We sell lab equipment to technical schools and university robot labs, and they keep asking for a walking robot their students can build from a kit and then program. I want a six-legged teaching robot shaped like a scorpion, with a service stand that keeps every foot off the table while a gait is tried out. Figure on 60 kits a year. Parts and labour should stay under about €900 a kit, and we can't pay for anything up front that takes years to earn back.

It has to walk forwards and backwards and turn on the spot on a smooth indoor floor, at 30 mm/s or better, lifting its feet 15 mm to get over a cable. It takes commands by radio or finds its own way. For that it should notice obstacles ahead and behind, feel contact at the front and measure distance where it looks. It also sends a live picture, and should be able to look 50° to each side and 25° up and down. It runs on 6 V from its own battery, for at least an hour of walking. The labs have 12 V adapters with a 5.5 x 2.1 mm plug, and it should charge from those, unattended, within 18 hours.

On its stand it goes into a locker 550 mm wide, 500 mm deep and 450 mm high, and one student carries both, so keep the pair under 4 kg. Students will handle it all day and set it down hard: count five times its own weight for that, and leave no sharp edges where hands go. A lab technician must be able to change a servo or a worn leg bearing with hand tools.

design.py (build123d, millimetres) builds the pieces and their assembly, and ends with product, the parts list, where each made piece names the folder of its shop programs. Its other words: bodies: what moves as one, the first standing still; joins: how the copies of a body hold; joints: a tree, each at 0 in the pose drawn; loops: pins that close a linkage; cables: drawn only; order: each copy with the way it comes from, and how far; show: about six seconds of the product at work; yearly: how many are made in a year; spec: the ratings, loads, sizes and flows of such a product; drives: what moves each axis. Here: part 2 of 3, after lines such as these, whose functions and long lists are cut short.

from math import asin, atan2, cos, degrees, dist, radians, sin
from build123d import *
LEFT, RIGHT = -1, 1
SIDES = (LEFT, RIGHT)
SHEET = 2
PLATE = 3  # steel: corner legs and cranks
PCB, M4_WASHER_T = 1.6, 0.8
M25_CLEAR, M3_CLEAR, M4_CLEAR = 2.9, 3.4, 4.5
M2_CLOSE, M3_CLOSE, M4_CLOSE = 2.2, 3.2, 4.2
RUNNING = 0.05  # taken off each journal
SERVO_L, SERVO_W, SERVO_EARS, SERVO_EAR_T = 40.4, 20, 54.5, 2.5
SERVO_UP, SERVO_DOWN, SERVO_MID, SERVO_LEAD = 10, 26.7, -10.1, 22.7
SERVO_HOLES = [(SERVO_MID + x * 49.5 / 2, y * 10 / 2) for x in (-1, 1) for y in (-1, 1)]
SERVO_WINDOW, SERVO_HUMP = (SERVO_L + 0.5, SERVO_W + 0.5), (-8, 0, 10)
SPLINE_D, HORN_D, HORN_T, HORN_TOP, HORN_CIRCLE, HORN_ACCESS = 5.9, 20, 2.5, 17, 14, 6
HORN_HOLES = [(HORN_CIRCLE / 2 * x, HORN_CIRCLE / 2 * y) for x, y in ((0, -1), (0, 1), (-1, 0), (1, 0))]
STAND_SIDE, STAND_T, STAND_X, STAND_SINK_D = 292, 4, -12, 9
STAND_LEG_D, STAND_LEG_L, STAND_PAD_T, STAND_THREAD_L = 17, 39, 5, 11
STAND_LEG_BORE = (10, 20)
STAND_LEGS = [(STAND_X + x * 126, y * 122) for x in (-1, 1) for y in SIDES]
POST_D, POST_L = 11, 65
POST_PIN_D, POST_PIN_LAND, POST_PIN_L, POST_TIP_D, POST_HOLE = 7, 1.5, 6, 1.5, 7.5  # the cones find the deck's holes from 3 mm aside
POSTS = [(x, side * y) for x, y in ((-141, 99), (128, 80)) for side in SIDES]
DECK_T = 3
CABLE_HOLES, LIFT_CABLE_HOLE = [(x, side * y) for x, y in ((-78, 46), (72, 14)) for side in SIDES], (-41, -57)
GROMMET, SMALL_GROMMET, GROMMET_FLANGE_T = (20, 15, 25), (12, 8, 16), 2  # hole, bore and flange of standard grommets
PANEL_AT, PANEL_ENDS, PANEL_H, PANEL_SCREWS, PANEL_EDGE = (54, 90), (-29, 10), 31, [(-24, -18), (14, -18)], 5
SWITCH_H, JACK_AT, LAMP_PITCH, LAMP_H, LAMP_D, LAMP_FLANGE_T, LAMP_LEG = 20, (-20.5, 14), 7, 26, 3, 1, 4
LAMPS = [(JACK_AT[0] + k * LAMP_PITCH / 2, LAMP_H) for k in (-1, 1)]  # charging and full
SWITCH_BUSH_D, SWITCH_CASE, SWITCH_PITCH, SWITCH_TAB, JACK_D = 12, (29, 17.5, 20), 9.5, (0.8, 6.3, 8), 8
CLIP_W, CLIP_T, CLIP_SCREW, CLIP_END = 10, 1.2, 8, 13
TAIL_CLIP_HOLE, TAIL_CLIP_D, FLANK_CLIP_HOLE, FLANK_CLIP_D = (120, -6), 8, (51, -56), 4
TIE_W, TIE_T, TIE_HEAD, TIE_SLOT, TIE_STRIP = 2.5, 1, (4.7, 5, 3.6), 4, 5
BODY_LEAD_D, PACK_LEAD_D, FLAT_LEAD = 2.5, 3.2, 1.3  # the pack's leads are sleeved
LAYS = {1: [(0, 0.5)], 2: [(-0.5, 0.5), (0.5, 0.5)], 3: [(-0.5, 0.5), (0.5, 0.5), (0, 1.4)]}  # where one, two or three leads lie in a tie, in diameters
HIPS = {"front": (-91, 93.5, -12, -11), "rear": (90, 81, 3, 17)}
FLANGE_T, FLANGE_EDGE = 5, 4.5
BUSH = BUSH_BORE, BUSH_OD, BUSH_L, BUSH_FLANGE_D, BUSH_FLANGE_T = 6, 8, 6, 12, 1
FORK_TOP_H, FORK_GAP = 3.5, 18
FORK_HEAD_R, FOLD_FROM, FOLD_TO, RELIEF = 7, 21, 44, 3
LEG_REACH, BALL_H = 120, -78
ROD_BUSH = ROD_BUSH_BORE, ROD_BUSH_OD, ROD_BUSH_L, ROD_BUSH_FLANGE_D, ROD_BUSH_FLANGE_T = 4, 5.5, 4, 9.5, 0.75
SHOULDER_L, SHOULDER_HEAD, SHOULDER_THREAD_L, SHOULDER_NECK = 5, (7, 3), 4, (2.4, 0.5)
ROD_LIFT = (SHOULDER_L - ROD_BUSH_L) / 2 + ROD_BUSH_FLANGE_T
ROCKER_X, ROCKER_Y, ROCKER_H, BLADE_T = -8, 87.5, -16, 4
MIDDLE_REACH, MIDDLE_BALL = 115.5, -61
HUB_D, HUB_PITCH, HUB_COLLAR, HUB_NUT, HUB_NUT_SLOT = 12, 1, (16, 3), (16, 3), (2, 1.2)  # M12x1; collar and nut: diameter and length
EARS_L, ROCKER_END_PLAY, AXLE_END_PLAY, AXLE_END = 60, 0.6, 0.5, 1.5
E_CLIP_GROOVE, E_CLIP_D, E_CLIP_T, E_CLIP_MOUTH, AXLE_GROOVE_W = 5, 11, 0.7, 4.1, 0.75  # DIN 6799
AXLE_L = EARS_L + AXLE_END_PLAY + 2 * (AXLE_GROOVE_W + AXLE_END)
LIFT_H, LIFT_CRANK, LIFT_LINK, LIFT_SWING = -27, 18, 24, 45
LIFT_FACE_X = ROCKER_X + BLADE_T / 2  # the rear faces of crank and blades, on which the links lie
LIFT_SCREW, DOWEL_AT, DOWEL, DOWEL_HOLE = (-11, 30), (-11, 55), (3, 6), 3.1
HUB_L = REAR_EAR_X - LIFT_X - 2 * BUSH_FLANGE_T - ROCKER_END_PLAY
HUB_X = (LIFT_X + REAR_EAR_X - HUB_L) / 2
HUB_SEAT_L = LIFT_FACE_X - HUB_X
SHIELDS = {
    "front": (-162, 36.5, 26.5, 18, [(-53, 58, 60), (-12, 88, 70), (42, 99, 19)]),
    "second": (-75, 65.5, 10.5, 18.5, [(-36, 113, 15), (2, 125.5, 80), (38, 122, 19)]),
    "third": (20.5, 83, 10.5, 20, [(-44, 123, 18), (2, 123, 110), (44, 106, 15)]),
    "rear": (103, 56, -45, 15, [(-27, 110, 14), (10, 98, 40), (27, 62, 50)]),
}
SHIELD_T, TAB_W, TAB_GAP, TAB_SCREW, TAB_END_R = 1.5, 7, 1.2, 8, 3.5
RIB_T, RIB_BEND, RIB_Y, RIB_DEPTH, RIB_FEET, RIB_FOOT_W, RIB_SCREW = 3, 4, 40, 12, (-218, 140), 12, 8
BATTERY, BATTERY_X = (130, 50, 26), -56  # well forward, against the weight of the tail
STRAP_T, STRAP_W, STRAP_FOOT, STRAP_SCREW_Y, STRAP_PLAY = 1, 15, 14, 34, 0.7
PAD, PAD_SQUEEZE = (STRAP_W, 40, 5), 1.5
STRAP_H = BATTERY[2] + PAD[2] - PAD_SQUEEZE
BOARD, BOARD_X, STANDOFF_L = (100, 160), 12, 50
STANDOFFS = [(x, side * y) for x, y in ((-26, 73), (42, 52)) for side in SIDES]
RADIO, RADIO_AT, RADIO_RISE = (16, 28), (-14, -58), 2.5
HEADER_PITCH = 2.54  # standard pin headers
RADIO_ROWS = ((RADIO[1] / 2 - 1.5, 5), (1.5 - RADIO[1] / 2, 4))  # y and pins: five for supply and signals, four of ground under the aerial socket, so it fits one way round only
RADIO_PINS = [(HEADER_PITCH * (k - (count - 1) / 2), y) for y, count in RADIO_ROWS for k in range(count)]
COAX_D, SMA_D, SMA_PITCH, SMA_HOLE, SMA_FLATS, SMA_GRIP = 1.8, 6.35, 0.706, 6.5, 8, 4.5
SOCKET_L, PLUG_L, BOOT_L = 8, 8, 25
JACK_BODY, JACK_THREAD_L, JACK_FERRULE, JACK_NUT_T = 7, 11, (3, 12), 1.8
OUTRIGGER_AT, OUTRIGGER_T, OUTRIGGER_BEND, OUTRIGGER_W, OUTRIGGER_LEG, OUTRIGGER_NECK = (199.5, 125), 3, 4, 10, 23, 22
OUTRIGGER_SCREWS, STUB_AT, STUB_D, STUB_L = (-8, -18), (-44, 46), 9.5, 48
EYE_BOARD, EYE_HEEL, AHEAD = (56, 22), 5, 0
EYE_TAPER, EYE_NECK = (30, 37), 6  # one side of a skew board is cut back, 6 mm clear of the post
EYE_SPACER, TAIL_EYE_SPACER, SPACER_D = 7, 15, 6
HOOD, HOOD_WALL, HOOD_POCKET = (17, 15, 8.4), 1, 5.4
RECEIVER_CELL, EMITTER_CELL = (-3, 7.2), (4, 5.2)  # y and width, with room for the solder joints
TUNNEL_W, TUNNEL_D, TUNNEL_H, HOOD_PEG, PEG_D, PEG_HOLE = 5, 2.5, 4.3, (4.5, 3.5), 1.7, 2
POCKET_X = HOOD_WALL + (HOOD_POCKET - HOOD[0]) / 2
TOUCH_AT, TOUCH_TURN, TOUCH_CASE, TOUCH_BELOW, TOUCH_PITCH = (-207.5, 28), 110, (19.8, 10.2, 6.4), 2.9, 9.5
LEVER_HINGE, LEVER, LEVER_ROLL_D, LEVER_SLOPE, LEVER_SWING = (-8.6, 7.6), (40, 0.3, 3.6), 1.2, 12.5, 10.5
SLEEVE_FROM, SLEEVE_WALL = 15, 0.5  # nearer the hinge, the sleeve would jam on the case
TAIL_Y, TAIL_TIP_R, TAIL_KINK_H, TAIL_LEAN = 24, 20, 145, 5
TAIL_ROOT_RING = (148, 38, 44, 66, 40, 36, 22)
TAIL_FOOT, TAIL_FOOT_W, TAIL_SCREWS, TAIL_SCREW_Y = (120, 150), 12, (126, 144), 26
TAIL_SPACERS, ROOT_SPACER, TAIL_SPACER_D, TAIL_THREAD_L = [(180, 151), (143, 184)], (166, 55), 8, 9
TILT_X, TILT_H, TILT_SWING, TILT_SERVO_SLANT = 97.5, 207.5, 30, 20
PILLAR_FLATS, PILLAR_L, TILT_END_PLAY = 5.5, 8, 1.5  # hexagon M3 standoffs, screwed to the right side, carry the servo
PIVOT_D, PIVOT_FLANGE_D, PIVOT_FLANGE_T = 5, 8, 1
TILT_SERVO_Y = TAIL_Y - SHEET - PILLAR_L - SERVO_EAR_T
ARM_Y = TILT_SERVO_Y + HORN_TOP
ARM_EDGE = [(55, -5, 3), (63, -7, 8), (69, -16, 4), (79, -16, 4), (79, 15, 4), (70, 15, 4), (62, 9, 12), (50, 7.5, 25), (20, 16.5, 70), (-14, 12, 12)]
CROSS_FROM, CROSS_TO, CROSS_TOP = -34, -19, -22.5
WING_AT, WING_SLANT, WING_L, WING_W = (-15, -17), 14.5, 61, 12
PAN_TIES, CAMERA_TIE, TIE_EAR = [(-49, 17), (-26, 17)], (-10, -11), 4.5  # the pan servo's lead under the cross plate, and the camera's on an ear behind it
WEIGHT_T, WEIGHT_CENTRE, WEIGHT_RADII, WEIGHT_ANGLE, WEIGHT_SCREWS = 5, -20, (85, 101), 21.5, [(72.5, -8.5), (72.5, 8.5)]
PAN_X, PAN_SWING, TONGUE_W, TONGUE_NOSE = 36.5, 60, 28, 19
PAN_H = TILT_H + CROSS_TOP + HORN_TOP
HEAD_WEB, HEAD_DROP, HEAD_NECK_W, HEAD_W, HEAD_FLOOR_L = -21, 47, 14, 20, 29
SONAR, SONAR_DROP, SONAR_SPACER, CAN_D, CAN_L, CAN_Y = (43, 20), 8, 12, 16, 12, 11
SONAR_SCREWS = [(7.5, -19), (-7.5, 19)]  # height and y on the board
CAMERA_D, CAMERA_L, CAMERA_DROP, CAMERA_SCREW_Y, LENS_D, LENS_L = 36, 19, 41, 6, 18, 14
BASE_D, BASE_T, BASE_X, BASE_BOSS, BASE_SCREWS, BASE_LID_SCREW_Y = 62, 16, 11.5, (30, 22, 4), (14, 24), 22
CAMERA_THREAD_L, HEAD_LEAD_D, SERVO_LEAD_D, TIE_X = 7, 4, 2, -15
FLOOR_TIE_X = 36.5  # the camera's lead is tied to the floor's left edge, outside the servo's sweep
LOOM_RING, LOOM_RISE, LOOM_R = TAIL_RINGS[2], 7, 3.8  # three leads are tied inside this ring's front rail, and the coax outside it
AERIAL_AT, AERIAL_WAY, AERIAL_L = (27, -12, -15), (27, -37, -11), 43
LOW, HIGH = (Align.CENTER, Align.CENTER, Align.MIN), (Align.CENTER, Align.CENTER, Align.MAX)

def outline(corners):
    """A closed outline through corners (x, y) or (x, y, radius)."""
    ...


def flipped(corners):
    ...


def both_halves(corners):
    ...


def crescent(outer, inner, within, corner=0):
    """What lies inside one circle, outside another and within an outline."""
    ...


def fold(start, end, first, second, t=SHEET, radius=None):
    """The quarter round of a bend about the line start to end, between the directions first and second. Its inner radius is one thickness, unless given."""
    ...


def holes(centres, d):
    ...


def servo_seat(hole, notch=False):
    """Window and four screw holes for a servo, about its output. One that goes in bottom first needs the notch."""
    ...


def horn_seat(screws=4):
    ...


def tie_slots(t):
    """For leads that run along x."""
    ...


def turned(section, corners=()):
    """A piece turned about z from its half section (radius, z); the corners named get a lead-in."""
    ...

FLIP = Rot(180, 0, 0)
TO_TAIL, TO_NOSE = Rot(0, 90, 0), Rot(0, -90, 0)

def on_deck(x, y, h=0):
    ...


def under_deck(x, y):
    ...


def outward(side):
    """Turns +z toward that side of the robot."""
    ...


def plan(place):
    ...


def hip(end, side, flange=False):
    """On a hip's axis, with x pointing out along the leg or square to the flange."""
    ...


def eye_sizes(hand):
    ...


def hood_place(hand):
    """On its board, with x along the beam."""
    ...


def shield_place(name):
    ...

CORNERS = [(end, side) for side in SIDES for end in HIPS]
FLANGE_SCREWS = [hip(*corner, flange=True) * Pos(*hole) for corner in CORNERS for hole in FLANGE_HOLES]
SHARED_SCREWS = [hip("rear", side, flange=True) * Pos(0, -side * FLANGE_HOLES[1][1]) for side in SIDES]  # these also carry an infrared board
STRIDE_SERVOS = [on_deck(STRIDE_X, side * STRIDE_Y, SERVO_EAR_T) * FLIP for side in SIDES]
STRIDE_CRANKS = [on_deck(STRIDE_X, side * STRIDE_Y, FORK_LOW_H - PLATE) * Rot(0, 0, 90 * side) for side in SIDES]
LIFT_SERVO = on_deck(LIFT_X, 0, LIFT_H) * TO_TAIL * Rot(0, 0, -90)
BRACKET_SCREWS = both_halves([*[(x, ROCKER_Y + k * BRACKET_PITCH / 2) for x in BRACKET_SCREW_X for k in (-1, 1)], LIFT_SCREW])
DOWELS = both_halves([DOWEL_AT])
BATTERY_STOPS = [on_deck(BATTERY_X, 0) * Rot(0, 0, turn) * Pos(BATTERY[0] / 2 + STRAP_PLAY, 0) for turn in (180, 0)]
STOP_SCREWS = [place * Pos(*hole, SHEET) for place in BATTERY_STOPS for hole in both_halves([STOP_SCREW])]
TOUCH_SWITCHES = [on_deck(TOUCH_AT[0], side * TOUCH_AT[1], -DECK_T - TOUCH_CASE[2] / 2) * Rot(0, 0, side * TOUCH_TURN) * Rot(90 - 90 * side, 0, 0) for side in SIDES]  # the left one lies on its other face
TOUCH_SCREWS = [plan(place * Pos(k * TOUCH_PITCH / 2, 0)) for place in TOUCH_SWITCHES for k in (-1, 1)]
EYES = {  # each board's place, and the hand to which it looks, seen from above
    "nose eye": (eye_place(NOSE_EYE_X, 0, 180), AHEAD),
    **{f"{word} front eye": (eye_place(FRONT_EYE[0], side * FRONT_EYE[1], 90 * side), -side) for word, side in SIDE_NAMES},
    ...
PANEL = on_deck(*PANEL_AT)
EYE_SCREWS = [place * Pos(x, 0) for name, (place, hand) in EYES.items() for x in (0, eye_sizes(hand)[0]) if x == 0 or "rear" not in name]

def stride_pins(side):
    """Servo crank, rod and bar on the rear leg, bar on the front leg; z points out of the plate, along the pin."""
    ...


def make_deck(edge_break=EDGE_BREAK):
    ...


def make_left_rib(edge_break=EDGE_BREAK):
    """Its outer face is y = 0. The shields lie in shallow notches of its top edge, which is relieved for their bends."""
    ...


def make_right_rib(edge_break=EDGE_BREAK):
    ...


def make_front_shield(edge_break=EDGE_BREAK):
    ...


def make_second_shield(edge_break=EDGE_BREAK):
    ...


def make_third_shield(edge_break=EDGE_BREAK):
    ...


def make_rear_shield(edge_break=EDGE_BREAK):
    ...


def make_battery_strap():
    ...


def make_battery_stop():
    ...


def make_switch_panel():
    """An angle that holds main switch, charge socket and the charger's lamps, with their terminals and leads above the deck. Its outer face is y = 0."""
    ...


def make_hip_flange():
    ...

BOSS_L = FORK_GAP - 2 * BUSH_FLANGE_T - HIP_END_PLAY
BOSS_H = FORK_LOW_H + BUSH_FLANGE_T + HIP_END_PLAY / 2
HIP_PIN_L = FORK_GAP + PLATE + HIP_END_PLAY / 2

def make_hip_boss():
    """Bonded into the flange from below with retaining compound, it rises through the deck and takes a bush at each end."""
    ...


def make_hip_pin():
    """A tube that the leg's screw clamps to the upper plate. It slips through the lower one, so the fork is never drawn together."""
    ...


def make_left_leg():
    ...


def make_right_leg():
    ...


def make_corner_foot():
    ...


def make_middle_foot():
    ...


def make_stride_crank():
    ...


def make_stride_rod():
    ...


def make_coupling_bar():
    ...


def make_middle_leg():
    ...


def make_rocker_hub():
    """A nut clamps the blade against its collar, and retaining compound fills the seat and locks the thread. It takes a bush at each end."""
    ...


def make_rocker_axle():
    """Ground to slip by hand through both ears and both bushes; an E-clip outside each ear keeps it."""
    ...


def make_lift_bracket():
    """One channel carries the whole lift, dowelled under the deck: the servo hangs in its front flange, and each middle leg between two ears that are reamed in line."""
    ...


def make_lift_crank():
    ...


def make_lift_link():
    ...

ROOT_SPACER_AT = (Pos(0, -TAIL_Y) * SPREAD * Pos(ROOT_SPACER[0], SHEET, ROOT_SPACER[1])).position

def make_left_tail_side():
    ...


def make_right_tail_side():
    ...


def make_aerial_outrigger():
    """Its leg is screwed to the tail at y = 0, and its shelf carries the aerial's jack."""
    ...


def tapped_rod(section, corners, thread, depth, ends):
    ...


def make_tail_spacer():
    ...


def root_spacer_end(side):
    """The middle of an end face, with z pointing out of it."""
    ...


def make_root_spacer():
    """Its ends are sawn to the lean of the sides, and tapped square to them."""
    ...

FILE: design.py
def make_yoke():
    """Both head arms and the cross plate that carries the pan servo, folded from one blank."""
    root, pan = CROSS_TOP + SHEET, PAN_X - TILT_X
    along = Vector(cos(radians(WING_SLANT)), 0, sin(radians(WING_SLANT)))
    up = Vector(-along.Z, 0, along.X)
    start = Vector(WING_AT[0], 0, WING_AT[1])
    end = start + along * WING_L
    wing_root = [(p.X, p.Z) for p in (start + up * 1.5, start, end, end + up * 1.5, end + up * 1.5 + along * RELIEF)]
    with BuildPart() as yoke:
        with BuildSketch(Plane.XY.offset(CROSS_TOP)):
            add(outline(both_halves([(pan - TONGUE_NOSE, TONGUE_W / 2, 9), (CROSS_FROM, TONGUE_W / 2, 3), (CROSS_FROM, ARM_Y - SHEET), (CROSS_TO, ARM_Y - SHEET)])))
            (x, y), strip = PAN_TIES[0], TIE_STRIP / 2  # ears for the ties, which go round their outer edges
            add(outline([(x - TIE_EAR, 0), (x - TIE_EAR, y + strip, 2), (CROSS_FROM, y + strip), (CROSS_FROM, 0)]))
            x, y = CAMERA_TIE
            add(outline([(CROSS_TO, y - strip), (x + TIE_EAR, y - strip, 2), (x + TIE_EAR, y + strip + TIE_EAR, 2), (CROSS_TO, y + strip + TIE_EAR)]))
            with Locations(*PAN_TIES, CAMERA_TIE):
                add(tie_slots(SHEET), mode=Mode.SUBTRACT)
            with Locations((pan, 0)):
                add(servo_seat(M3_CLOSE, notch=True), rotation=180, mode=Mode.SUBTRACT)
        extrude(amount=-SHEET)
        for side in SIDES:
            add(fold((CROSS_FROM, side * (ARM_Y - SHEET), root), (CROSS_TO, side * (ARM_Y - SHEET), root), (0, 0, -1), (0, side, 0)))
            with BuildSketch(Plane.XZ.offset(-side * ARM_Y)):
                add(outline([(CROSS_FROM, root), (CROSS_TO, root), (CROSS_TO, root + 2.5), *wing_root, *ARM_EDGE]))
                add(horn_seat() if side == RIGHT else holes([(0, 0)], PIVOT_D), mode=Mode.SUBTRACT)
                add(holes(WEIGHT_SCREWS, M3_CLEAR), mode=Mode.SUBTRACT)
            extrude(amount=-side * SHEET)
            out = Vector(0, side * (ARM_Y + 2 * SHEET), 0)
            add(fold(start + out, end + out, (0, -side, 0), -up))
            with BuildSketch(Plane(start + out - up * SHEET, x_dir=along, z_dir=up)):
                add(outline([(0, 0), (WING_L, 0), (WING_L - 5, side * (WING_W - SHEET), 2), (5, side * (WING_W - SHEET), 2)]))
            extrude(amount=-SHEET)
    return yoke.part


def make_counterweight():
    with BuildPart() as weight:
        with BuildSketch() as shape:
            add(crescent((WEIGHT_CENTRE, 0, WEIGHT_RADII[1]), (WEIGHT_CENTRE, 0, WEIGHT_RADII[0]),
                         [(WEIGHT_CENTRE, 0), *both_halves([(WEIGHT_CENTRE + 130 * cos(radians(WEIGHT_ANGLE)), 130 * sin(radians(WEIGHT_ANGLE)))])], 1.5))
            add(holes(WEIGHT_SCREWS, 3), mode=Mode.SUBTRACT)
        extrude(amount=WEIGHT_T / 2, both=True)
    return weight.part


def make_head_bracket():
    neck, half, wing = HEAD_NECK_W / 2, HEAD_W / 2, SONAR[0] / 2 + 1
    bend_x, high, low = HEAD_WEB + SHEET, -SHEET, SHEET - HEAD_DROP
    sonar_screws = [(y, h - SONAR_DROP) for h, y in SONAR_SCREWS]
    with BuildPart() as bracket:
        with BuildSketch():
            Circle(HORN_D / 2 + 1)
            add(outline(both_halves([(bend_x, neck), (0, neck)])))
            add(horn_seat(2), mode=Mode.SUBTRACT)
        extrude(amount=SHEET)
        add(fold((bend_x, -neck, high), (bend_x, neck, high), (-1, 0, 0), (0, 0, 1)))
        with BuildSketch(Plane.YZ.offset(HEAD_WEB)):
            right = [(neck, high), (neck, high - 1.5), (neck + RELIEF, high - 1.5), (wing - 7, 3, 1), (wing, 3, 2), (wing, -19, 3), (half, -26, 5), (half, low)]
            add(outline(right + [(-y, z, *r) for y, z, *r in right[::-1]]))
            add(holes(sonar_screws, 2), mode=Mode.SUBTRACT)
            add(holes([(k * CAMERA_SCREW_Y, -CAMERA_DROP + 3) for k in SIDES], M3_CLEAR), mode=Mode.SUBTRACT)
        extrude(amount=-SHEET)
        add(fold((bend_x, -half, low), (bend_x, half, low), (-1, 0, 0), (0, 0, -1)))
        with BuildSketch(Plane.XY.offset(-HEAD_DROP)):
            ear, end = TIE_STRIP + TIE_EAR - half, FLOOR_TIE_X + TIE_EAR
            add(outline([(bend_x, half), (HEAD_FLOOR_L, half, 4), (HEAD_FLOOR_L, ear, 2), (end, ear, 2), (end, -half, 2), (bend_x, -half)]))
            with Locations((FLOOR_TIE_X, TIE_STRIP / 2 - half)):
                add(tie_slots(SHEET), mode=Mode.SUBTRACT)
            add(holes([(x, 0) for x in BASE_SCREWS], M3_CLEAR), mode=Mode.SUBTRACT)
        extrude(amount=-SHEET)
    return bracket.part


# ---------------------------------------------------------------- boards

def make_main_board():
    with BuildPart() as board:
        with BuildSketch():
            RectangleRounded(*BOARD, 3)
            add(holes([(x - BOARD_X, y) for x, y in STANDOFFS], M3_CLOSE), mode=Mode.SUBTRACT)
            add(holes([(RADIO_AT[0] - BOARD_X + x, RADIO_AT[1] + y) for x, y in RADIO_PINS], 1), mode=Mode.SUBTRACT)
        extrude(amount=PCB)
    return board.part


def infrared_board(hand):
    heel, tip, half = -EYE_HEEL, EYE_BOARD[0] - EYE_HEEL, EYE_BOARD[1] / 2
    flank = [(tip, EYE_NECK, 4), (EYE_TAPER[1], EYE_NECK, 4), (EYE_TAPER[0], half, 4)] if hand else [(tip, half, 4)]
    edge = [(heel, half, 4), (heel, -half, 4), (tip, -half, 4), *flank]
    with BuildPart() as board:
        with BuildSketch():
            add(outline(flipped(edge) if hand == LEFT else edge))
            add(holes([(0, 0), (eye_sizes(hand)[0], 0)], M3_CLOSE), mode=Mode.SUBTRACT)
            add(holes([plan(hood_place(hand) * Pos(*peg)) for peg in both_halves([HOOD_PEG])], PEG_HOLE), mode=Mode.SUBTRACT)
        extrude(amount=PCB)
    return board.part


def make_infrared_board():
    return infrared_board(AHEAD)


def make_left_infrared_board():
    return infrared_board(LEFT)


def make_right_infrared_board():
    return infrared_board(RIGHT)


def make_eye_hood():
    """Emitter and receiver each stand in a cell of their own, behind a slot that holds them to 25 degrees sideways and 13 up and down."""
    cells = (RECEIVER_CELL, EMITTER_CELL)
    with BuildPart() as hood:
        with BuildSketch():
            RectangleRounded(*HOOD[:2], HOOD_WALL)
        extrude(amount=HOOD[2])
        for y, width in cells:
            with Locations((POCKET_X, y)):
                Box(HOOD_POCKET, width, HOOD[2] - HOOD_WALL, align=LOW, mode=Mode.SUBTRACT)
        with BuildSketch(Plane.YZ.offset(POCKET_X)):
            with Locations(*[(y, TUNNEL_H) for y, _ in cells]):
                SlotOverall(TUNNEL_W, TUNNEL_D)
        extrude(amount=HOOD[0], mode=Mode.SUBTRACT)
        with Locations(*both_halves([HOOD_PEG])):
            Cylinder(PEG_D / 2, PCB, align=HIGH)
        chamfer(hood.edges().group_by(Axis.Z)[0], 0.3)
    return hood.part


# ---------------------------------------------------------------- stand

def make_stand_board():
    with BuildPart() as board:
        with BuildSketch():
            with Locations((STAND_X, 0)):
                RectangleRounded(STAND_SIDE, STAND_SIDE, 1)
            add(holes(POSTS, M4_CLEAR), mode=Mode.SUBTRACT)
        extrude(amount=-STAND_T)
        with Locations(*STAND_LEGS):
            CounterSinkHole(M4_CLEAR / 2, STAND_SINK_D / 2, counter_sink_angle=90)  # ISO 10642 M4
    return board.part


def make_stand_post():
    r, pin, top = POST_D / 2, POST_PIN_D / 2, POST_L + POST_PIN_L
    return tapped_rod([(0, 0), (r, 0), (r, POST_L), (pin, POST_L), (pin, POST_L + POST_PIN_LAND), (POST_TIP_D / 2, top), (0, top)], (1, 2), 4, STAND_THREAD_L, [(0, LOW)])


def make_stand_leg():
    r, (d, depth) = STAND_LEG_D / 2, STAND_LEG_BORE
    return tapped_rod([(d / 2, 0), (r, 0), (r, STAND_LEG_L), (0, STAND_LEG_L), (0, depth + 0.3 * d), (d / 2, depth)], (1, 2), 4, STAND_THREAD_L, [(STAND_LEG_L, HIGH)])


# ---------------------------------------------------------------- bought units

def make_servo_case():
    """The ears' underside is z = 0 and the output's axis is z; the ears have their M3 eyelets in."""
    with BuildPart() as case:
        with BuildSketch(Plane.XY.offset(-SERVO_DOWN)):
            with Locations((SERVO_MID, 0)):
                RectangleRounded(SERVO_L, SERVO_W, 1)
        extrude(amount=SERVO_UP + SERVO_DOWN)
        for z in (4.9, -17.5):  # seams of gear cover and bottom cover
            with BuildSketch(Plane.XY.offset(z)):
                with Locations((SERVO_MID, 0)):
                    Rectangle(SERVO_L + 1, SERVO_W + 1)
                    RectangleRounded(SERVO_L - 0.5, SERVO_W - 0.5, 1, mode=Mode.SUBTRACT)
            extrude(amount=0.3, mode=Mode.SUBTRACT)
        with BuildSketch():
            with Locations((SERVO_MID, 0)):
                RectangleRounded(SERVO_EARS, SERVO_W, 1.6)
            add(holes(SERVO_HOLES, 3.3), mode=Mode.SUBTRACT)
        extrude(amount=SERVO_EAR_T)
        with BuildSketch(Plane.XY.offset(SERVO_UP)):
            Circle(6.5)
            add(holes([SERVO_HUMP[:2]], SERVO_HUMP[2]))
        extrude(amount=1.6)
        with Locations((0, 0, SERVO_UP + 1.6)):
            Hole(SPLINE_D / 2 + 0.05, 8)
    return case.part


def make_servo_output():
    """Output shaft with its round horn and the horn's centre screw."""
    shaft, under = SPLINE_D / 2, HORN_TOP - HORN_T
    with BuildPart() as output:
        add(turned([(0, SERVO_UP - 6.3), (shaft, SERVO_UP - 6.3), (shaft, SERVO_UP + 2), (4.2, SERVO_UP + 2), (4.2, under), (HORN_D / 2, under), (HORN_D / 2, HORN_TOP),
                    (3, HORN_TOP), (3, HORN_TOP - 1.6), (2.7, HORN_TOP - 1.6), (2.7, HORN_TOP - 0.2, 0.8), (0, HORN_TOP - 0.2)]))
        with BuildSketch(Plane.XY.offset(HORN_TOP)):
            add(holes(HORN_HOLES, 3))
        extrude(amount=-HORN_T, mode=Mode.SUBTRACT)
        with BuildSketch(Plane.XY.offset(HORN_TOP)):
            Rectangle(3.4, 0.8)
            Rectangle(0.8, 3.4)
        extrude(amount=-1.2, mode=Mode.SUBTRACT)
    return output.part


def make_battery():
    with BuildPart() as pack:
        with BuildSketch(Plane.XZ):
            with Locations((0, BATTERY[2] / 2)):
                SlotOverall(BATTERY[0], BATTERY[2])
        extrude(amount=BATTERY[1] / 2, both=True)
    return pack.part


def make_camera():
    """Its back is z = 0 and it looks along +z."""
    r = CAMERA_D / 2
    with BuildPart() as camera:
        add(turned([(0, 0), (r, 0, 2), (r, 7), (r - 0.4, 7), (r - 0.4, 7.6), (r, 7.6), (r, CAMERA_L - 2, 2), (r - 4, CAMERA_L), (LENS_D / 2 + 2, CAMERA_L), (LENS_D / 2 + 2, CAMERA_L + 3), (0, CAMERA_L + 3)]))
        with BuildSketch():
            add(holes([(3, k * CAMERA_SCREW_Y) for k in SIDES], 3))
        extrude(amount=CAMERA_THREAD_L, mode=Mode.SUBTRACT)
    return camera.part


def make_camera_lens():
    r = LENS_D / 2
    return turned([(0, CAMERA_L + 3), (r - 0.8, CAMERA_L + 3), (r - 0.8, CAMERA_L + 9), (r, CAMERA_L + 9), (r, CAMERA_L + LENS_L), (r - 2, CAMERA_L + LENS_L), (3, CAMERA_L + LENS_L - 2), (0, CAMERA_L + LENS_L - 1.4)], (4,))


def make_transmitter():
    """The camera's round base with the video radio in it; the top of its boss is z = 0."""
    top = -BASE_BOSS[2]
    with BuildPart() as base:
        add(turned([(0, top), (BASE_D / 2, top, 1), (BASE_D / 2, top - BASE_T, 2), (0, top - BASE_T)]))
        with Locations((sum(BASE_SCREWS) / 2 - BASE_X - 4, 0)):
            Box(*BASE_BOSS, align=HIGH)
        with BuildSketch(Plane.XY.offset(top)):
            with Locations(*both_halves([(0, BASE_LID_SCREW_Y)])):
                Circle(4.5)
                Circle(2.2, mode=Mode.SUBTRACT)
            with Locations(*both_halves([(-13, 17), (-9, 17), (8, 16), (12, 16)])):
                Rectangle(1.5, 12)
        extrude(amount=2)
        with BuildSketch():
            add(holes([(x - BASE_X, 0) for x in BASE_SCREWS], 3))
        extrude(amount=-CAMERA_THREAD_L, mode=Mode.SUBTRACT)
        with Locations(Plane(AERIAL_AT, z_dir=AERIAL_WAY)):
            Cone(3.6, 2.6, 14, align=LOW)
            Cylinder(2.4, AERIAL_L, align=LOW)
            Sphere(4)
    return base.part


def make_transmitter_screw():
    """The head of a screw of the transmitter's lid."""
    with BuildPart() as screw:
        add(make_screw("ISO7045", 2, 4))
        split(bisect_by=Plane.XY, keep=Keep.TOP)
    return screw.part


def make_sonar_board():
    with BuildPart() as board:
        with BuildSketch():
            Rectangle(SONAR[1], SONAR[0])
            add(holes(SONAR_SCREWS, M2_CLOSE), mode=Mode.SUBTRACT)
        extrude(amount=PCB)
    return board.part


def make_sonar_can():
    r = CAN_D / 2
    return turned([(0, 0), (r, 0), (r, CAN_L, 0.5), (r - 1.5, CAN_L), (r - 1.5, CAN_L - 1), (0, CAN_L - 1)])


def make_sonar_plug():
    with BuildPart() as plug:
        Box(7, 17, SONAR_SPACER - 1, align=HIGH)
        with Locations((3.5, 0, 1 - SONAR_SPACER)):
            Box(1.2, 6, 5, align=LOW, mode=Mode.SUBTRACT)  # key
    return plug.part


def make_radio():
    with BuildPart() as radio:
        with Locations((0, 0, RADIO_RISE)):
            Box(*RADIO, 1.2, align=LOW)
        with Locations((0, 2, RADIO_RISE + 1.2)):
            Box(5, 5, 1, align=LOW)
        for y, count in RADIO_ROWS:
            with Locations((0, y)):
                Box(count * HEADER_PITCH, 2.5, RADIO_RISE, align=LOW)
        with BuildSketch():
            add(holes(RADIO_PINS, 0.9))
        extrude(amount=-3)
    return radio.part


SOCKET_ROOT = Pos(0, -RADIO[1] / 2, RADIO_RISE + 4.4) * outward(LEFT)


def make_aerial_socket():
    """SMA socket at the radio's end, pointing to -y."""
    with BuildPart() as socket:
        with Locations((0, 3 - RADIO[1] / 2, RADIO_RISE + 1.2)):
            Box(6.4, 6, 6.4, align=LOW)
        with Locations(SOCKET_ROOT):
            Cylinder(SMA_D / 2, SOCKET_L, align=LOW)
    return socket.part


def make_coax_plug():
    """The socket's end seats on z = 0."""
    with BuildPart() as plug:
        with BuildSketch(Plane.XY.offset(-SMA_GRIP)):
            RegularPolygon(SMA_FLATS / 2, 6, major_radius=False)
        extrude(amount=PLUG_L)
        Cylinder(SMA_D / 2, SMA_GRIP, align=HIGH, mode=Mode.SUBTRACT)
    return plug.part


def make_coax_boot():
    start = PLUG_L - SMA_GRIP
    return turned([(0, start), (3, start), (3, start + 8), (1.6, start + BOOT_L), (0, start + BOOT_L)])


def make_aerial_jack():
    """Its shoulder seats on z = 0, and the coax leaves along +x."""
    with BuildPart() as jack:
        Cylinder(SMA_D / 2, JACK_THREAD_L, align=LOW)
        with BuildSketch():
            RegularPolygon(SMA_FLATS / 2, 6, major_radius=False)
        extrude(amount=-JACK_NUT_T)
        with Locations((0, 0, -JACK_NUT_T)):
            Box(JACK_BODY, JACK_BODY, JACK_BODY, align=HIGH)
        with Locations(Pos(0, 0, -JACK_NUT_T - JACK_BODY / 2) * TO_TAIL):
            Cylinder(JACK_FERRULE[0] / 2, JACK_FERRULE[1], align=LOW)
    return jack.part


def make_radio_aerial():
    """The jack's end seats on z = 0."""
    r, top = STUB_D / 2, STUB_L - SMA_GRIP
    return turned([(0, 0), (SMA_D / 2, 0), (SMA_D / 2, -SMA_GRIP), (r, -SMA_GRIP), (r, 8), (r - 1, 12), (r - 1.5, top, 2), (0, top)], (3,))


def make_touch_switch():
    """Its origin lies midway between its screw holes and its two faces."""
    length, height, thick = TOUCH_CASE
    with BuildPart() as switch:
        with BuildSketch():
            with Locations((0, height / 2 - TOUCH_BELOW)):
                RectangleRounded(length, height, 0.5)
            add(holes([(k * TOUCH_PITCH / 2, 0) for k in SIDES], 2.35), mode=Mode.SUBTRACT)
        extrude(amount=thick / 2, both=True)
        with Locations(*[(x, -6, 0) for x in (-8, 0.8, 8)]):
            Box(0.5, 6.4, 3.2)
        with Locations(LEVER_HINGE):
            Cylinder(LEVER_ROLL_D / 2 + RUNNING, LEVER[2] + 0.2, mode=Mode.SUBTRACT)
    return switch.part


def make_touch_lever():
    with BuildPart() as lever:
        with Locations(Location(LEVER_HINGE, LEVER_SLOPE)):
            Cylinder(LEVER_ROLL_D / 2, LEVER[2])
            Box(*LEVER, align=(Align.MIN, Align.CENTER, Align.CENTER))
    return lever.part


def make_touch_sleeve():
    """Shrunk onto the lever and pressed shut past its tip. Its origin is the lever's hinge, and x runs along the lever."""
    length, t, width = LEVER
    with BuildPart() as sleeve:
        with BuildSketch(Plane.YZ.offset(SLEEVE_FROM)):
            SlotOverall(width + 2 * SLEEVE_WALL, t + 2 * SLEEVE_WALL, rotation=90)
        extrude(amount=length - SLEEVE_FROM + SLEEVE_WALL)
        Box(*LEVER, align=(Align.MIN, Align.CENTER, Align.CENTER), mode=Mode.SUBTRACT)
    return sleeve.part


def make_main_switch():
    """The case's top seats behind the panel at z = 0; the lever is drawn as one with it"""
    with BuildPart() as switch:
        Box(*SWITCH_CASE, align=HIGH)
        Cylinder(SWITCH_BUSH_D / 2, 12, align=LOW)
        with Locations((SWITCH_BUSH_D / 2, 0)):
            Box(1.8, 1.9, 12, align=LOW, mode=Mode.SUBTRACT)  # keyway
        with Locations(Location((0, 0, 7.8), (0, -13, 0))):
            Cone(2, 3, 18.7, align=LOW)
            with Locations((0, 0, 18.7)):
                Sphere(3)
        with Locations(*[(k * SWITCH_PITCH, 0, -SWITCH_CASE[2]) for k in (-1, 0, 1)]):
            Box(*SWITCH_TAB, align=HIGH)
    return switch.part


def make_charge_socket():
    """Takes a 5.5 x 2.1 plug."""
    return turned([(0, -13), (3.25, -13), (3.25, -8), (JACK_D / 2, -8), (JACK_D / 2, 0), (5, 0), (5, 2), (2.8, 2), (2.8, -7), (1, -7), (1, 1), (0, 1)])


# ---------------------------------------------------------------- standard parts

HEADS = {  # diameter and height of the head, by standard and thread
    ("ISO7045", 2): (4, 1.6), ("ISO7045", 3): (5.6, 2.4), ("ISO7045", 4): (8, 3.1), ("ISO7380", 3): (5.7, 1.65), ("ISO7380", 4): (7.6, 2.2),
    ("ISO4762", 2.5): (4.5, 2.5), ("ISO10642", 4): (8.96, 2.48),
}


def make_screw(standard, d, length):
    across, high = HEADS[standard, d]
    r = across / 2
    head = {"ISO7045": [(d / 2, 0), (r, 0), (r, 0.45 * high), (0.57 * r, high, high), (0, high)],
            "ISO7380": [(d / 2, 0), (r, 0), (r, 0.2 * high), (0.55 * r, high, high), (0, high)],
            "ISO4762": [(d / 2, 0), (r, 0), (r, high, 0.1 * d), (0, high)],
            "ISO10642": [(d / 2, -high), (r, 0), (0, 0)]}[standard]
    with BuildPart() as screw:
        add(turned([(0, -length), (0.38 * d, -length), (d / 2, 0.12 * d - length), *head]))
        with BuildSketch(Plane.XY.offset(head[-1][1])):
            if standard == "ISO7045":
                Rectangle(d, 0.25 * d)
                Rectangle(0.25 * d, d)
            else:
                RegularPolygon((0.375 if standard == "ISO4762" else 0.32) * d, 6, major_radius=False)
        extrude(amount=-0.6 * high, mode=Mode.SUBTRACT)
    return screw.part


def make_shoulder_screw():
    """The shoulder's end seats on z = 0."""
    r, neck, head, top = ROD_BUSH_BORE / 2, SHOULDER_NECK[0] / 2, SHOULDER_HEAD[0] / 2, SHOULDER_L + SHOULDER_HEAD[1]
    with BuildPart() as screw:
        add(turned([(0, -SHOULDER_THREAD_L), (3 / 2, -SHOULDER_THREAD_L), (3 / 2, -SHOULDER_NECK[1]), (neck, -SHOULDER_NECK[1]), (neck, 0), (r, 0), (r, SHOULDER_L), (head, SHOULDER_L), (head, top), (0, top)], (1, 8)))
        with BuildSketch(Plane.XY.offset(top)):
            RegularPolygon(2 / 2, 6, major_radius=False)
        extrude(amount=-SHOULDER_HEAD[1] / 2, mode=Mode.SUBTRACT)
    return screw.part


def make_lamp():
    r, rim = LAMP_D / 2, LAMP_D / 2 + 0.4
    with BuildPart() as lamp:
        add(turned([(0, 0), (rim, 0), (rim, LAMP_FLANGE_T), (r, LAMP_FLANGE_T), (r, 5.15, r - 0.1), (0, 5.15)]))
        with GridLocations(2.5, 0, 2, 1):
            Box(0.5, 0.5, LAMP_LEG, align=HIGH)
    return lamp.part


def make_dowel(d, length):
    return turned([(0, 0), (d / 2, 0), (d / 2, length), (0, length)], (1, 2))


def make_nut(d, flats, high, collar=0):
    with BuildPart() as nut:
        with BuildSketch():
            RegularPolygon(flats / 2, 6, major_radius=False)
        extrude(amount=high)
        if collar:
            Cylinder(0.46 * flats, high + collar, align=LOW)
        Hole(d / 2)
    return nut.part


def make_hub_nut():
    (d, length), (slot, depth) = HUB_NUT, HUB_NUT_SLOT
    with BuildPart() as nut:
        add(turned([(HUB_D / 2, 0), (d / 2, 0), (d / 2, length), (HUB_D / 2, length)], (2,)))
        with Locations((0, 0, length)):
            Box(d, slot, depth, align=HIGH, mode=Mode.SUBTRACT)
    return nut.part


def make_e_clip():
    """It opens toward +x."""
    with BuildPart() as clip:
        with BuildSketch():
            Circle(E_CLIP_D / 2)
            Circle(E_CLIP_GROOVE / 2, mode=Mode.SUBTRACT)
            Rectangle(E_CLIP_D, E_CLIP_MOUTH, align=(Align.MIN, Align.CENTER), mode=Mode.SUBTRACT)
        extrude(amount=E_CLIP_T)
    return clip.part


def make_ring(bore, outside, length):
    """Washers and plain spacers."""
    with BuildPart() as ring:
        Cylinder(outside / 2, length, align=LOW)
        Hole(bore / 2)
    return ring.part


def make_bush(d, outside, length, flange, flange_t):
    bore, seat, rim, end = d / 2, outside / 2, flange / 2, flange_t - length
    return turned([(bore, end), (seat, end), (seat, 0), (rim, 0), (rim, flange_t), (bore, flange_t)], (1, 5))


def make_grommet(hole, bore, flange):
    top, low, edge = GROMMET_FLANGE_T, -DECK_T - GROMMET_FLANGE_T, 0.4 * GROMMET_FLANGE_T
    return turned([(bore / 2, top, edge / 2), (flange / 2, top, edge), (flange / 2, 0, edge), (hole / 2, 0), (hole / 2, -DECK_T), (flange / 2, -DECK_T, edge), (flange / 2, low, edge), (bore / 2, low, edge / 2)])


def make_cable_clip(d):
    """Drawn closed: the leads run along y, and the screw is at +x."""
    loop, bend, upper, end = (d + CLIP_T) / 2, 1 + CLIP_T / 2, 1.5 * CLIP_T + 0.2, d / 2 + CLIP_END
    middle = loop + CLIP_T / 2
    fall = asin((middle - upper - bend) / (loop + bend))
    knee = (loop + bend) * cos(fall)
    with BuildPart() as clip:
        with BuildLine(Plane.XZ) as path:
            Line((end, CLIP_T / 2), (0, CLIP_T / 2))
            CenterArc((0, middle), loop, -90, -270 - degrees(fall))
            CenterArc((knee, upper + bend), bend, 180 - degrees(fall), 90 + degrees(fall))
            Line((knee, upper), (end, upper))
        with BuildSketch(Plane((end, 0, CLIP_T / 2), x_dir=(0, 1, 0), z_dir=(-1, 0, 0))):
            Rectangle(CLIP_W, CLIP_T)
        sweep(path=path.line)
        with Locations((d / 2 + CLIP_SCREW, 0)):
            Hole(2.2)
        fillet(clip.edges().filter_by(Axis.Z).group_by(Axis.X)[-1], 0.4 * CLIP_W)
    return clip.part


def make_cable_tie(width, rise, r, behind=0):
    """Drawn tight round a strip of sheet and the leads that lie on it; a thin lead may lie behind the strip."""
    neck = width / 2
    inside = outline([(-neck, 0), *([(0, -1.05 * behind, behind / 2)] if behind else []), (neck, 0), (neck, SHEET), (0, SHEET + rise, r), (-neck, SHEET)])
    with BuildPart() as tie:
        with BuildSketch(Plane.YZ):
            offset(inside, amount=TIE_T)
            add(inside, mode=Mode.SUBTRACT)
        extrude(amount=TIE_W / 2, both=True)
        with Locations((0, neck + 2.3, SHEET / 2)):
            Box(*TIE_HEAD, rotation=(90, 0, 0))  # ratchet head
    return tie.part

def make_slot_tie(d, count=1, width=TIE_STRIP, t=DECK_T):
    """Drawn tight round the strip between two slots, whose face is z = 0, and the leads that lie on it."""
    with BuildSketch() as inside:
        Rectangle(width, t, align=(Align.CENTER, Align.MAX))
        add(holes([(d * y, d * z) for y, z in LAYS[count]], d))
        make_hull()
    with BuildPart() as tie:
        with BuildSketch(Plane.YZ):
            offset(inside.sketch, amount=TIE_T)
            add(inside.sketch, mode=Mode.SUBTRACT)
        extrude(amount=TIE_W / 2, both=True)
        with Locations((0, 0, d * (LAYS[count][-1][1] + 0.5) + TIE_T / 2)):
            Box(*TIE_HEAD, align=LOW)  # ratchet head
    return tie.part


def make_battery_pad():
    """Drawn unsqueezed."""
    with BuildPart() as pad:
        Box(*PAD, align=HIGH)
    return pad.part


def make_standoff():
    with BuildPart() as standoff:
        with BuildSketch():
            RegularPolygon(5.5 / 2, 6, major_radius=False)
        extrude(amount=STANDOFF_L)
        Cylinder(1.5, 8, align=LOW, mode=Mode.SUBTRACT)
        with Locations((0, 0, STANDOFF_L)):
            Cylinder(1.5, 8, align=HIGH, mode=Mode.SUBTRACT)
    return standoff.part


def make_tilt_standoff():
    with BuildPart() as standoff:
        Cylinder(0.59 * PILLAR_FLATS, PILLAR_L, align=LOW)
        chamfer(standoff.edges().filter_by(GeomType.CIRCLE), 0.08 * PILLAR_FLATS)  # turned ends, which cut the hexagon's corners
        with BuildSketch():
            RegularPolygon(PILLAR_FLATS / 2, 6, major_radius=False, rotation=30)
        extrude(amount=PILLAR_L, mode=Mode.INTERSECT)
        Cylinder(1.5, PILLAR_L, align=LOW, mode=Mode.SUBTRACT)  # tapped M3 right through
    return standoff.part


def make_stand_pad():
    r = STAND_LEG_D / 2
    return turned([(0, 0), (r, 0), (0.84 * r, -STAND_PAD_T), (0, -STAND_PAD_T)])


# ---------------------------------------------------------------- assembly

ROOT_SPACER_PLACE, TILT = on_deck(ROOT_SPACER_AT.X, 0, ROOT_SPACER_AT.Z), on_deck(TILT_X, 0, TILT_H)
TILT_SERVO = TILT * Pos(0, TILT_SERVO_Y) * Rot(0, TILT_SERVO_SLANT, 0) * outward(RIGHT) * Rot(0, 0, 180)
TILT_OUTPUT = TILT * Pos(0, TILT_SERVO_Y) * outward(RIGHT)
PAN_SERVO = on_deck(PAN_X, 0, PAN_H - HORN_TOP) * Rot(0, 0, 180)
HEAD = on_deck(PAN_X, 0, PAN_H)
SONAR_AT = HEAD * Pos(HEAD_WEB - SHEET - SONAR_SPACER, 0, -SONAR_DROP) * TO_NOSE
CAMERA_AT = HEAD * Pos(HEAD_WEB - SHEET, 0, -CAMERA_DROP) * TO_NOSE
RADIO_PLACE = on_deck(*RADIO_AT, STANDOFF_L + PCB)
BOARD_H = STANDOFF_L + PCB
TRANSMITTER_AT = HEAD * Pos(BASE_X, 0, -HEAD_DROP - SHEET)
HUBS = [on_deck(HUB_X, side * ROCKER_Y, ROCKER_H) * TO_TAIL for side in SIDES]
SWITCH, JACK = (PANEL * Pos(x, 0, h) * outward(RIGHT) * Rot(0, 0, 90) for x, h in ((0, SWITCH_H), JACK_AT))
LAMP_PLACES = [PANEL * Pos(x, -SHEET - LAMP_FLANGE_T, h) * outward(RIGHT) for x, h in LAMPS]
TAIL_CLIP = on_deck(*TAIL_CLIP_HOLE) * Rot(0, 0, -90) * Pos(-TAIL_CLIP_D / 2 - CLIP_SCREW, 0)
FLANK_CLIP = on_deck(*FLANK_CLIP_HOLE) * Rot(0, 0, 90) * Pos(-FLANK_CLIP_D / 2 - CLIP_SCREW, 0)
PAN_TIE_PLACES = [TILT * Pos(*tie, CROSS_TOP - SHEET) * FLIP for tie in PAN_TIES]
CAMERA_TIE_PLACE = TILT * Pos(*CAMERA_TIE, CROSS_TOP) * Rot(0, 0, 180)
FLOOR_TIE = HEAD * Pos(FLOOR_TIE_X, -HEAD_W / 2, -HEAD_DROP - SHEET / 2) * outward(LEFT)
COAX_PLUG = RADIO_PLACE * SOCKET_ROOT * Pos(0, 0, SOCKET_L)


def on_tail(x, h):
    """On the outer face of the right tail side, below its kink."""
    return on_deck(0, TAIL_Y + SHEET, TAIL_KINK_H) * Rot(TAIL_LEAN, 0, 0) * Pos(x, -SHEET, h - TAIL_KINK_H)


def rail_width(ring):
    return (ring[4] - ring[6]) / 2


def on_rail(ring):
    """On the outer face of a ring's front rail, with x along the rail and z pointing inward."""
    return on_tail(*ring[:2]) * outward(LEFT) * Rot(0, 0, ring[2]) * Pos(0, (ring[4] - rail_width(ring)) / 2)


LOOM_TIE, COAX_TIE = on_rail(LOOM_RING), on_rail(TAIL_ROOT_RING) * Pos(0, 0, SHEET) * FLIP
OUTRIGGER = on_tail(*OUTRIGGER_AT)
AERIAL_JACK = OUTRIGGER * Pos(*STUB_AT) * Rot(0, 0, -45)


def rocker(side):
    """On a middle leg's axis, with x pointing out and y up."""
    return Plane(on_deck(ROCKER_X, side * ROCKER_Y, ROCKER_H).position, x_dir=(0, side, 0), z_dir=(side, 0, 0)).location


LIFT_PINS = [on_deck(LIFT_FACE_X, side * LIFT_CRANK, h) * TO_TAIL for h in (LIFT_H, LIFT_H - LIFT_LINK) for side in SIDES]
PINS = [*stride_pins(LEFT), *stride_pins(RIGHT), *LIFT_PINS]


def between(a, b):
    """A rod on the pin a that points to the pin b."""
    start = a * Pos(0, 0, ROD_LIFT)
    normal, way = Plane(a).z_dir, b.position - a.position
    return Plane(start.position, x_dir=way - normal * way.dot(normal), z_dir=normal).location


def n(piece, *numbers):
    return [f"{piece}-{k}" for k in numbers]


def upto(piece, last, first=1):
    return n(piece, *range(first, last + 1))


def point(place):
    return [round(v, 3) for v in place.position]


if __name__ == "__main__":
    legs = {LEFT: make_left_leg(), RIGHT: make_right_leg()}
    servo_case, servo_output = make_servo_case(), make_servo_output()
    hip_flange, hip_boss, hip_pin, bush, rod_bush = make_hip_flange(), make_hip_boss(), make_hip_pin(), make_bush(*BUSH), make_bush(*ROD_BUSH)
    corner_foot, middle_foot, middle_leg = make_corner_foot(), make_middle_foot(), make_middle_leg()
    stride_crank, stride_rod, coupling_bar, lift_link, rod_screw = make_stride_crank(), make_stride_rod(), make_coupling_bar(), make_lift_link(), make_shoulder_screw()
    rocker_hub, rocker_axle, dowel, tail_spacer, counterweight = make_rocker_hub(), make_rocker_axle(), make_dowel(*DOWEL), make_tail_spacer(), make_counterweight()
    eye_boards, eye_hood = {AHEAD: make_infrared_board(), LEFT: make_left_infrared_board(), RIGHT: make_right_infrared_board()}, make_eye_hood()
    touch_switch, touch_lever, touch_sleeve, battery_stop = make_touch_switch(), make_touch_lever(), make_touch_sleeve(), make_battery_stop()
    standoff, sonar_can, transmitter_screw = make_standoff(), make_sonar_can(), make_transmitter_screw()
    stand_post, stand_leg, stand_pad, grommet = make_stand_post(), make_stand_leg(), make_stand_pad(), make_grommet(*GROMMET)
    pan = {length: make_screw("ISO7045", 3, length) for length in (5, 6, 8, 10, 12, 16, 20)}
    button = {length: make_screw("ISO7380", 3, length) for length in (5, 8)}
    m2 = {length: make_screw("ISO7045", 2, length) for length in (10, 16)}
    hip_screw, bracket_screw = make_screw("ISO7380", 4, 30), make_screw("ISO4762", 2.5, 6)
    post_screw, stand_screw = make_screw("ISO7045", 4, 12), make_screw("ISO10642", 4, 12)
    lock_m3, lock_m4 = make_nut(3, 5.5, 2.4, 1.6), make_nut(4, 7, 3.2, 1.8)
    spacer = {length: make_ring(M3_CLOSE, SPACER_D, length) for length in (EYE_SPACER - FLANGE_T, EYE_SPACER, TAIL_EYE_SPACER)}
    pillar, sonar_spacer = make_tilt_standoff(), make_ring(M2_CLOSE, 4, SONAR_SPACER)
    hub_nut, e_clip = make_hub_nut(), make_e_clip()
    deck_ties, pan_tie = {count: make_slot_tie(BODY_LEAD_D, count) for count in LAYS}, make_slot_tie(SERVO_LEAD_D, t=SHEET)
    short_screws, long_screws = EYE_SCREWS[:10], EYE_SCREWS[10:]
    shared = [plan(place) for place in SHARED_SCREWS]
    tail_screws = both_halves([(x, TAIL_SCREW_Y) for x in TAIL_SCREWS])
    clip_top = 2 * CLIP_T + 0.2

    assembly = Compound(children=[
        on_deck(0, 0) * make_deck(),  # Deck-1
        *[on_deck(*hole) * grommet for hole in CABLE_HOLES],  # Grommet
        on_deck(*LIFT_CABLE_HOLE) * make_grommet(*SMALL_GROMMET),  # Small grommet-1
        *[hip(*corner, flange=True) * Pos(0, 0, -DECK_T - FLANGE_T) * hip_flange for corner in CORNERS],  # Hip flange
        *[hip(*corner) * Pos(0, 0, BOSS_H) * hip_boss for corner in CORNERS],  # Hip boss
        *[hip(*corner) * Pos(0, 0, BOSS_H) * FLIP * bush for corner in CORNERS],  # Hip bush
        *[hip(*corner) * Pos(0, 0, BOSS_H + BOSS_L) * bush for corner in CORNERS],  # Hip bush
        *[place * pan[8] for place in FLANGE_SCREWS if min(dist(plan(place), p) for p in shared) > 1],  # Flange screw
        *[place * pan[16] for place in SHARED_SCREWS],  # Long flange screw
        *[hip(end, LEFT) * legs[LEFT] for end in HIPS],  # Left leg
        *[hip(end, RIGHT) * legs[RIGHT] for end in HIPS],  # Right leg
        *[hip(*corner) * Pos(LEG_REACH, 0, BALL_H) * corner_foot for corner in CORNERS],  # Corner foot
        *[hip(*corner) * Pos(0, 0, FORK_TOP_H - HIP_PIN_L) * hip_pin for corner in CORNERS],  # Hip pin
        *[hip(*corner) * Pos(0, 0, FORK_TOP_H + PLATE) * hip_screw for corner in CORNERS],  # Hip screw
        *[hip(*corner) * Pos(0, 0, FORK_TOP_H - HIP_PIN_L) * FLIP * lock_m4 for corner in CORNERS],  # Hip nut
        *[place * servo_case for place in STRIDE_SERVOS],  # Leg servo case
        *[place * servo_output for place in STRIDE_SERVOS],  # Leg servo output
        LIFT_SERVO * servo_case,  # Lift servo case-1
        LIFT_SERVO * servo_output,  # Lift servo output-1
        *[place * Pos(*hole) * FLIP * pan[6] for place in STRIDE_SERVOS for hole in SERVO_HOLES],  # Servo screw
        *[LIFT_SERVO * Pos(*hole, SERVO_EAR_T) * pan[6] for hole in SERVO_HOLES],  # Servo screw
        *[PAN_SERVO * Pos(*hole, SERVO_EAR_T) * pan[10] for hole in SERVO_HOLES],  # Servo bolt
        *[PAN_SERVO * Pos(*hole, -SHEET) * FLIP * lock_m3 for hole in SERVO_HOLES],  # Servo nut
        *[place * stride_crank for place in STRIDE_CRANKS],  # Stride crank
        LIFT_SERVO * Pos(0, 0, HORN_TOP) * make_lift_crank(),  # Lift crank-1
        *[place * Pos(*hole, HORN_TOP + PLATE) * pan[6] for place in (*STRIDE_SERVOS, LIFT_SERVO) for hole in HORN_HOLES],  # Crank screw
        *[between(*stride_pins(side)[:2]) * stride_rod for side in SIDES],  # Stride rod
        *[between(*stride_pins(side)[2:]) * coupling_bar for side in SIDES],  # Coupling bar
        *[between(top, low) * lift_link for top, low in zip(LIFT_PINS[:2], LIFT_PINS[2:])],  # Lift link
        *[place * Pos(0, 0, ROD_LIFT) * FLIP * rod_bush for place in PINS],  # Rod bush
        *[place * rod_screw for place in PINS],  # Rod screw
        on_deck(0, 0) * make_lift_bracket(),  # Lift bracket-1
        *[on_deck(*hole, -DOWEL[1]) * dowel for hole in DOWELS],  # Bracket dowel
        *[on_deck(*hole) * bracket_screw for hole in BRACKET_SCREWS],  # Bracket screw
        *[rocker(side) * middle_leg for side in SIDES],  # Middle leg
        *[rocker(side) * Pos(MIDDLE_REACH, MIDDLE_BALL) * Rot(-90, 0, 0) * middle_foot for side in SIDES],  # Middle foot
        *[place * rocker_hub for place in HUBS],  # Rocker hub
        *[place * Pos(0, 0, HUB_SEAT_L - BLADE_T) * FLIP * hub_nut for place in HUBS],  # Hub nut
        *[place * end * bush for place in HUBS for end in (FLIP, Pos(0, 0, HUB_L))],  # Rocker bush
        *[place * Pos(0, 0, (HUB_L - AXLE_L) / 2) * rocker_axle for place in HUBS],  # Rocker axle
        *[place * Pos(0, 0, (HUB_L - E_CLIP_T + k * (EARS_L + AXLE_END_PLAY + AXLE_GROOVE_W)) / 2) * Rot(0, 0, 180) * e_clip for place in HUBS for k in (-1, 1)],  # Axle clip
        *[place * battery_stop for place in BATTERY_STOPS],  # Battery stop
        *[place * pan[5] for place in STOP_SCREWS],  # Stop screw
        on_deck(BATTERY_X, 0) * make_battery(),  # Battery-1
        on_deck(BATTERY_X, 0) * make_battery_strap(),  # Battery strap-1
        on_deck(BATTERY_X, 0, STRAP_H) * make_battery_pad(),  # Battery pad-1
        *[on_deck(BATTERY_X, side * STRAP_SCREW_Y, STRAP_T) * pan[5] for side in SIDES],  # Strap screw
        PANEL * make_switch_panel(),  # Switch panel-1
        *[PANEL * Pos(*hole, SHEET) * pan[5] for hole in PANEL_SCREWS],  # Panel screw
        SWITCH * Pos(0, 0, -SHEET) * make_main_switch(),  # Main switch-1
        SWITCH * make_nut(SWITCH_BUSH_D, 14, 2),  # Switch nut-1
        JACK * make_charge_socket(),  # Charge socket-1
        JACK * Pos(0, 0, -SHEET) * FLIP * make_nut(JACK_D, 13, 4),  # Socket nut-1
        LAMP_PLACES[0] * make_lamp(),  # Charging lamp-1
        LAMP_PLACES[1] * make_lamp(),  # Full lamp-1
        *[on_deck(*post) * standoff for post in STANDOFFS],  # Standoff
        *[on_deck(*post, -DECK_T) * FLIP * pan[10] for post in STANDOFFS],  # Standoff screw
        on_deck(BOARD_X, 0, STANDOFF_L) * make_main_board(),  # Main board-1
        *[on_deck(*post, BOARD_H) * pan[8] for post in STANDOFFS],  # Board screw
        RADIO_PLACE * make_radio(),  # Radio-1
        RADIO_PLACE * make_aerial_socket(),  # Aerial socket-1
        COAX_PLUG * make_coax_plug(),  # Coax plug-1
        COAX_PLUG * make_coax_boot(),  # Coax boot-1
        OUTRIGGER * make_aerial_outrigger(),  # Aerial outrigger-1
        *[OUTRIGGER * Pos(0, -SHEET, z) * outward(LEFT) * button[5] for z in OUTRIGGER_SCREWS],  # Outrigger screw
        AERIAL_JACK * make_aerial_jack(),  # Aerial jack-1
        AERIAL_JACK * Pos(0, 0, OUTRIGGER_T) * make_nut(SMA_D, SMA_FLATS, JACK_NUT_T),  # Jack nut-1
        AERIAL_JACK * Pos(0, 0, JACK_THREAD_L) * make_radio_aerial(),  # Radio aerial-1
        *[place * eye_boards[AHEAD] for place, hand in EYES.values() if hand == AHEAD],  # Infrared board
        *[place * eye_boards[LEFT] for place, hand in EYES.values() if hand == LEFT],  # Left infrared board
        *[place * eye_boards[RIGHT] for place, hand in EYES.values() if hand == RIGHT],  # Right infrared board
        *[place * hood_place(hand) * eye_hood for place, hand in EYES.values()],  # Eye hood
        *[place * FLIP * spacer[EYE_SPACER] for place in short_screws],  # Eye spacer
        *[place * Pos(0, 0, PCB) * pan[12] for place in short_screws],  # Eye screw
        *[place * FLIP * spacer[TAIL_EYE_SPACER] for place in long_screws],  # Long eye spacer
        *[place * Pos(0, 0, PCB) * pan[20] for place in long_screws],  # Long eye screw
        *[place * Pos(0, 0, -DECK_T - EYE_SPACER) * spacer[EYE_SPACER - FLANGE_T] for place in SHARED_SCREWS],  # Short eye spacer
        *[place * Pos(0, 0, -DECK_T - EYE_SPACER - PCB) * FLIP * lock_m3 for place in SHARED_SCREWS],  # Eye nut
        *[place * touch_switch for place in TOUCH_SWITCHES],  # Touch switch
        *[place * touch_lever for place in TOUCH_SWITCHES],  # Touch lever
        *[place * Pos(*LEVER_HINGE) * Rot(0, 0, LEVER_SLOPE) * touch_sleeve for place in TOUCH_SWITCHES],  # Touch sleeve
        *[on_deck(*hole, -DECK_T - TOUCH_CASE[2]) * FLIP * m2[10] for hole in TOUCH_SCREWS],  # Touch screw
        on_deck(0, -RIB_Y) * make_left_rib(),  # Left rib-1
        on_deck(0, RIB_Y) * make_right_rib(),  # Right rib-1
        *[on_deck(x, side * (RIB_Y + RIB_SCREW), RIB_T) * pan[6] for side in SIDES for x in RIB_FEET],  # Rib screw
        shield_place("front") * make_front_shield(),  # Front shield-1
        shield_place("second") * make_second_shield(),  # Second shield-1
        shield_place("third") * make_third_shield(),  # Third shield-1
        shield_place("rear") * make_rear_shield(),  # Rear shield-1
        *[shield_place(name) * Pos(k * SHIELDS[name][3], side * (RIB_Y + SHIELD_T), -TAB_SCREW) * outward(side) * button[5] for side in SIDES for name in SHIELDS for k in (-1, 1)],  # Shield screw
        on_deck(0, -TAIL_Y) * make_left_tail_side(),  # Left tail side-1
        on_deck(0, TAIL_Y) * make_right_tail_side(),  # Right tail side-1
        *[on_deck(x, SHEET - TAIL_Y, h) * outward(RIGHT) * tail_spacer for x, h in TAIL_SPACERS],  # Tail spacer
        *[on_deck(x, side * TAIL_Y, h) * outward(side) * button[8] for side in SIDES for x, h in TAIL_SPACERS],  # Tail spacer screw
        ROOT_SPACER_PLACE * make_root_spacer(),  # Root spacer-1
        *[ROOT_SPACER_PLACE * root_spacer_end(side) * Pos(0, 0, SHEET) * button[8] for side in SIDES],  # Tail spacer screw
        *[on_deck(*hole, -DECK_T) * FLIP * pan[10] for hole in tail_screws],  # Tail screw
        *[on_deck(*hole, SHEET) * lock_m3 for hole in tail_screws],  # Tail nut
        TAIL_CLIP * make_cable_clip(TAIL_CLIP_D),  # Cable clip-1
        on_deck(*TAIL_CLIP_HOLE, clip_top) * make_ring(4.3, 9, M4_WASHER_T),  # Clip washer-1
        on_deck(*TAIL_CLIP_HOLE, clip_top + M4_WASHER_T) * post_screw,  # Clip screw-1
        FLANK_CLIP * make_cable_clip(FLANK_CLIP_D),  # Small cable clip-1
        on_deck(*FLANK_CLIP_HOLE, clip_top) * post_screw,  # Clip screw-2
        *[under_deck(*hole) * lock_m4 for hole in (TAIL_CLIP_HOLE, FLANK_CLIP_HOLE)],  # Clip nut
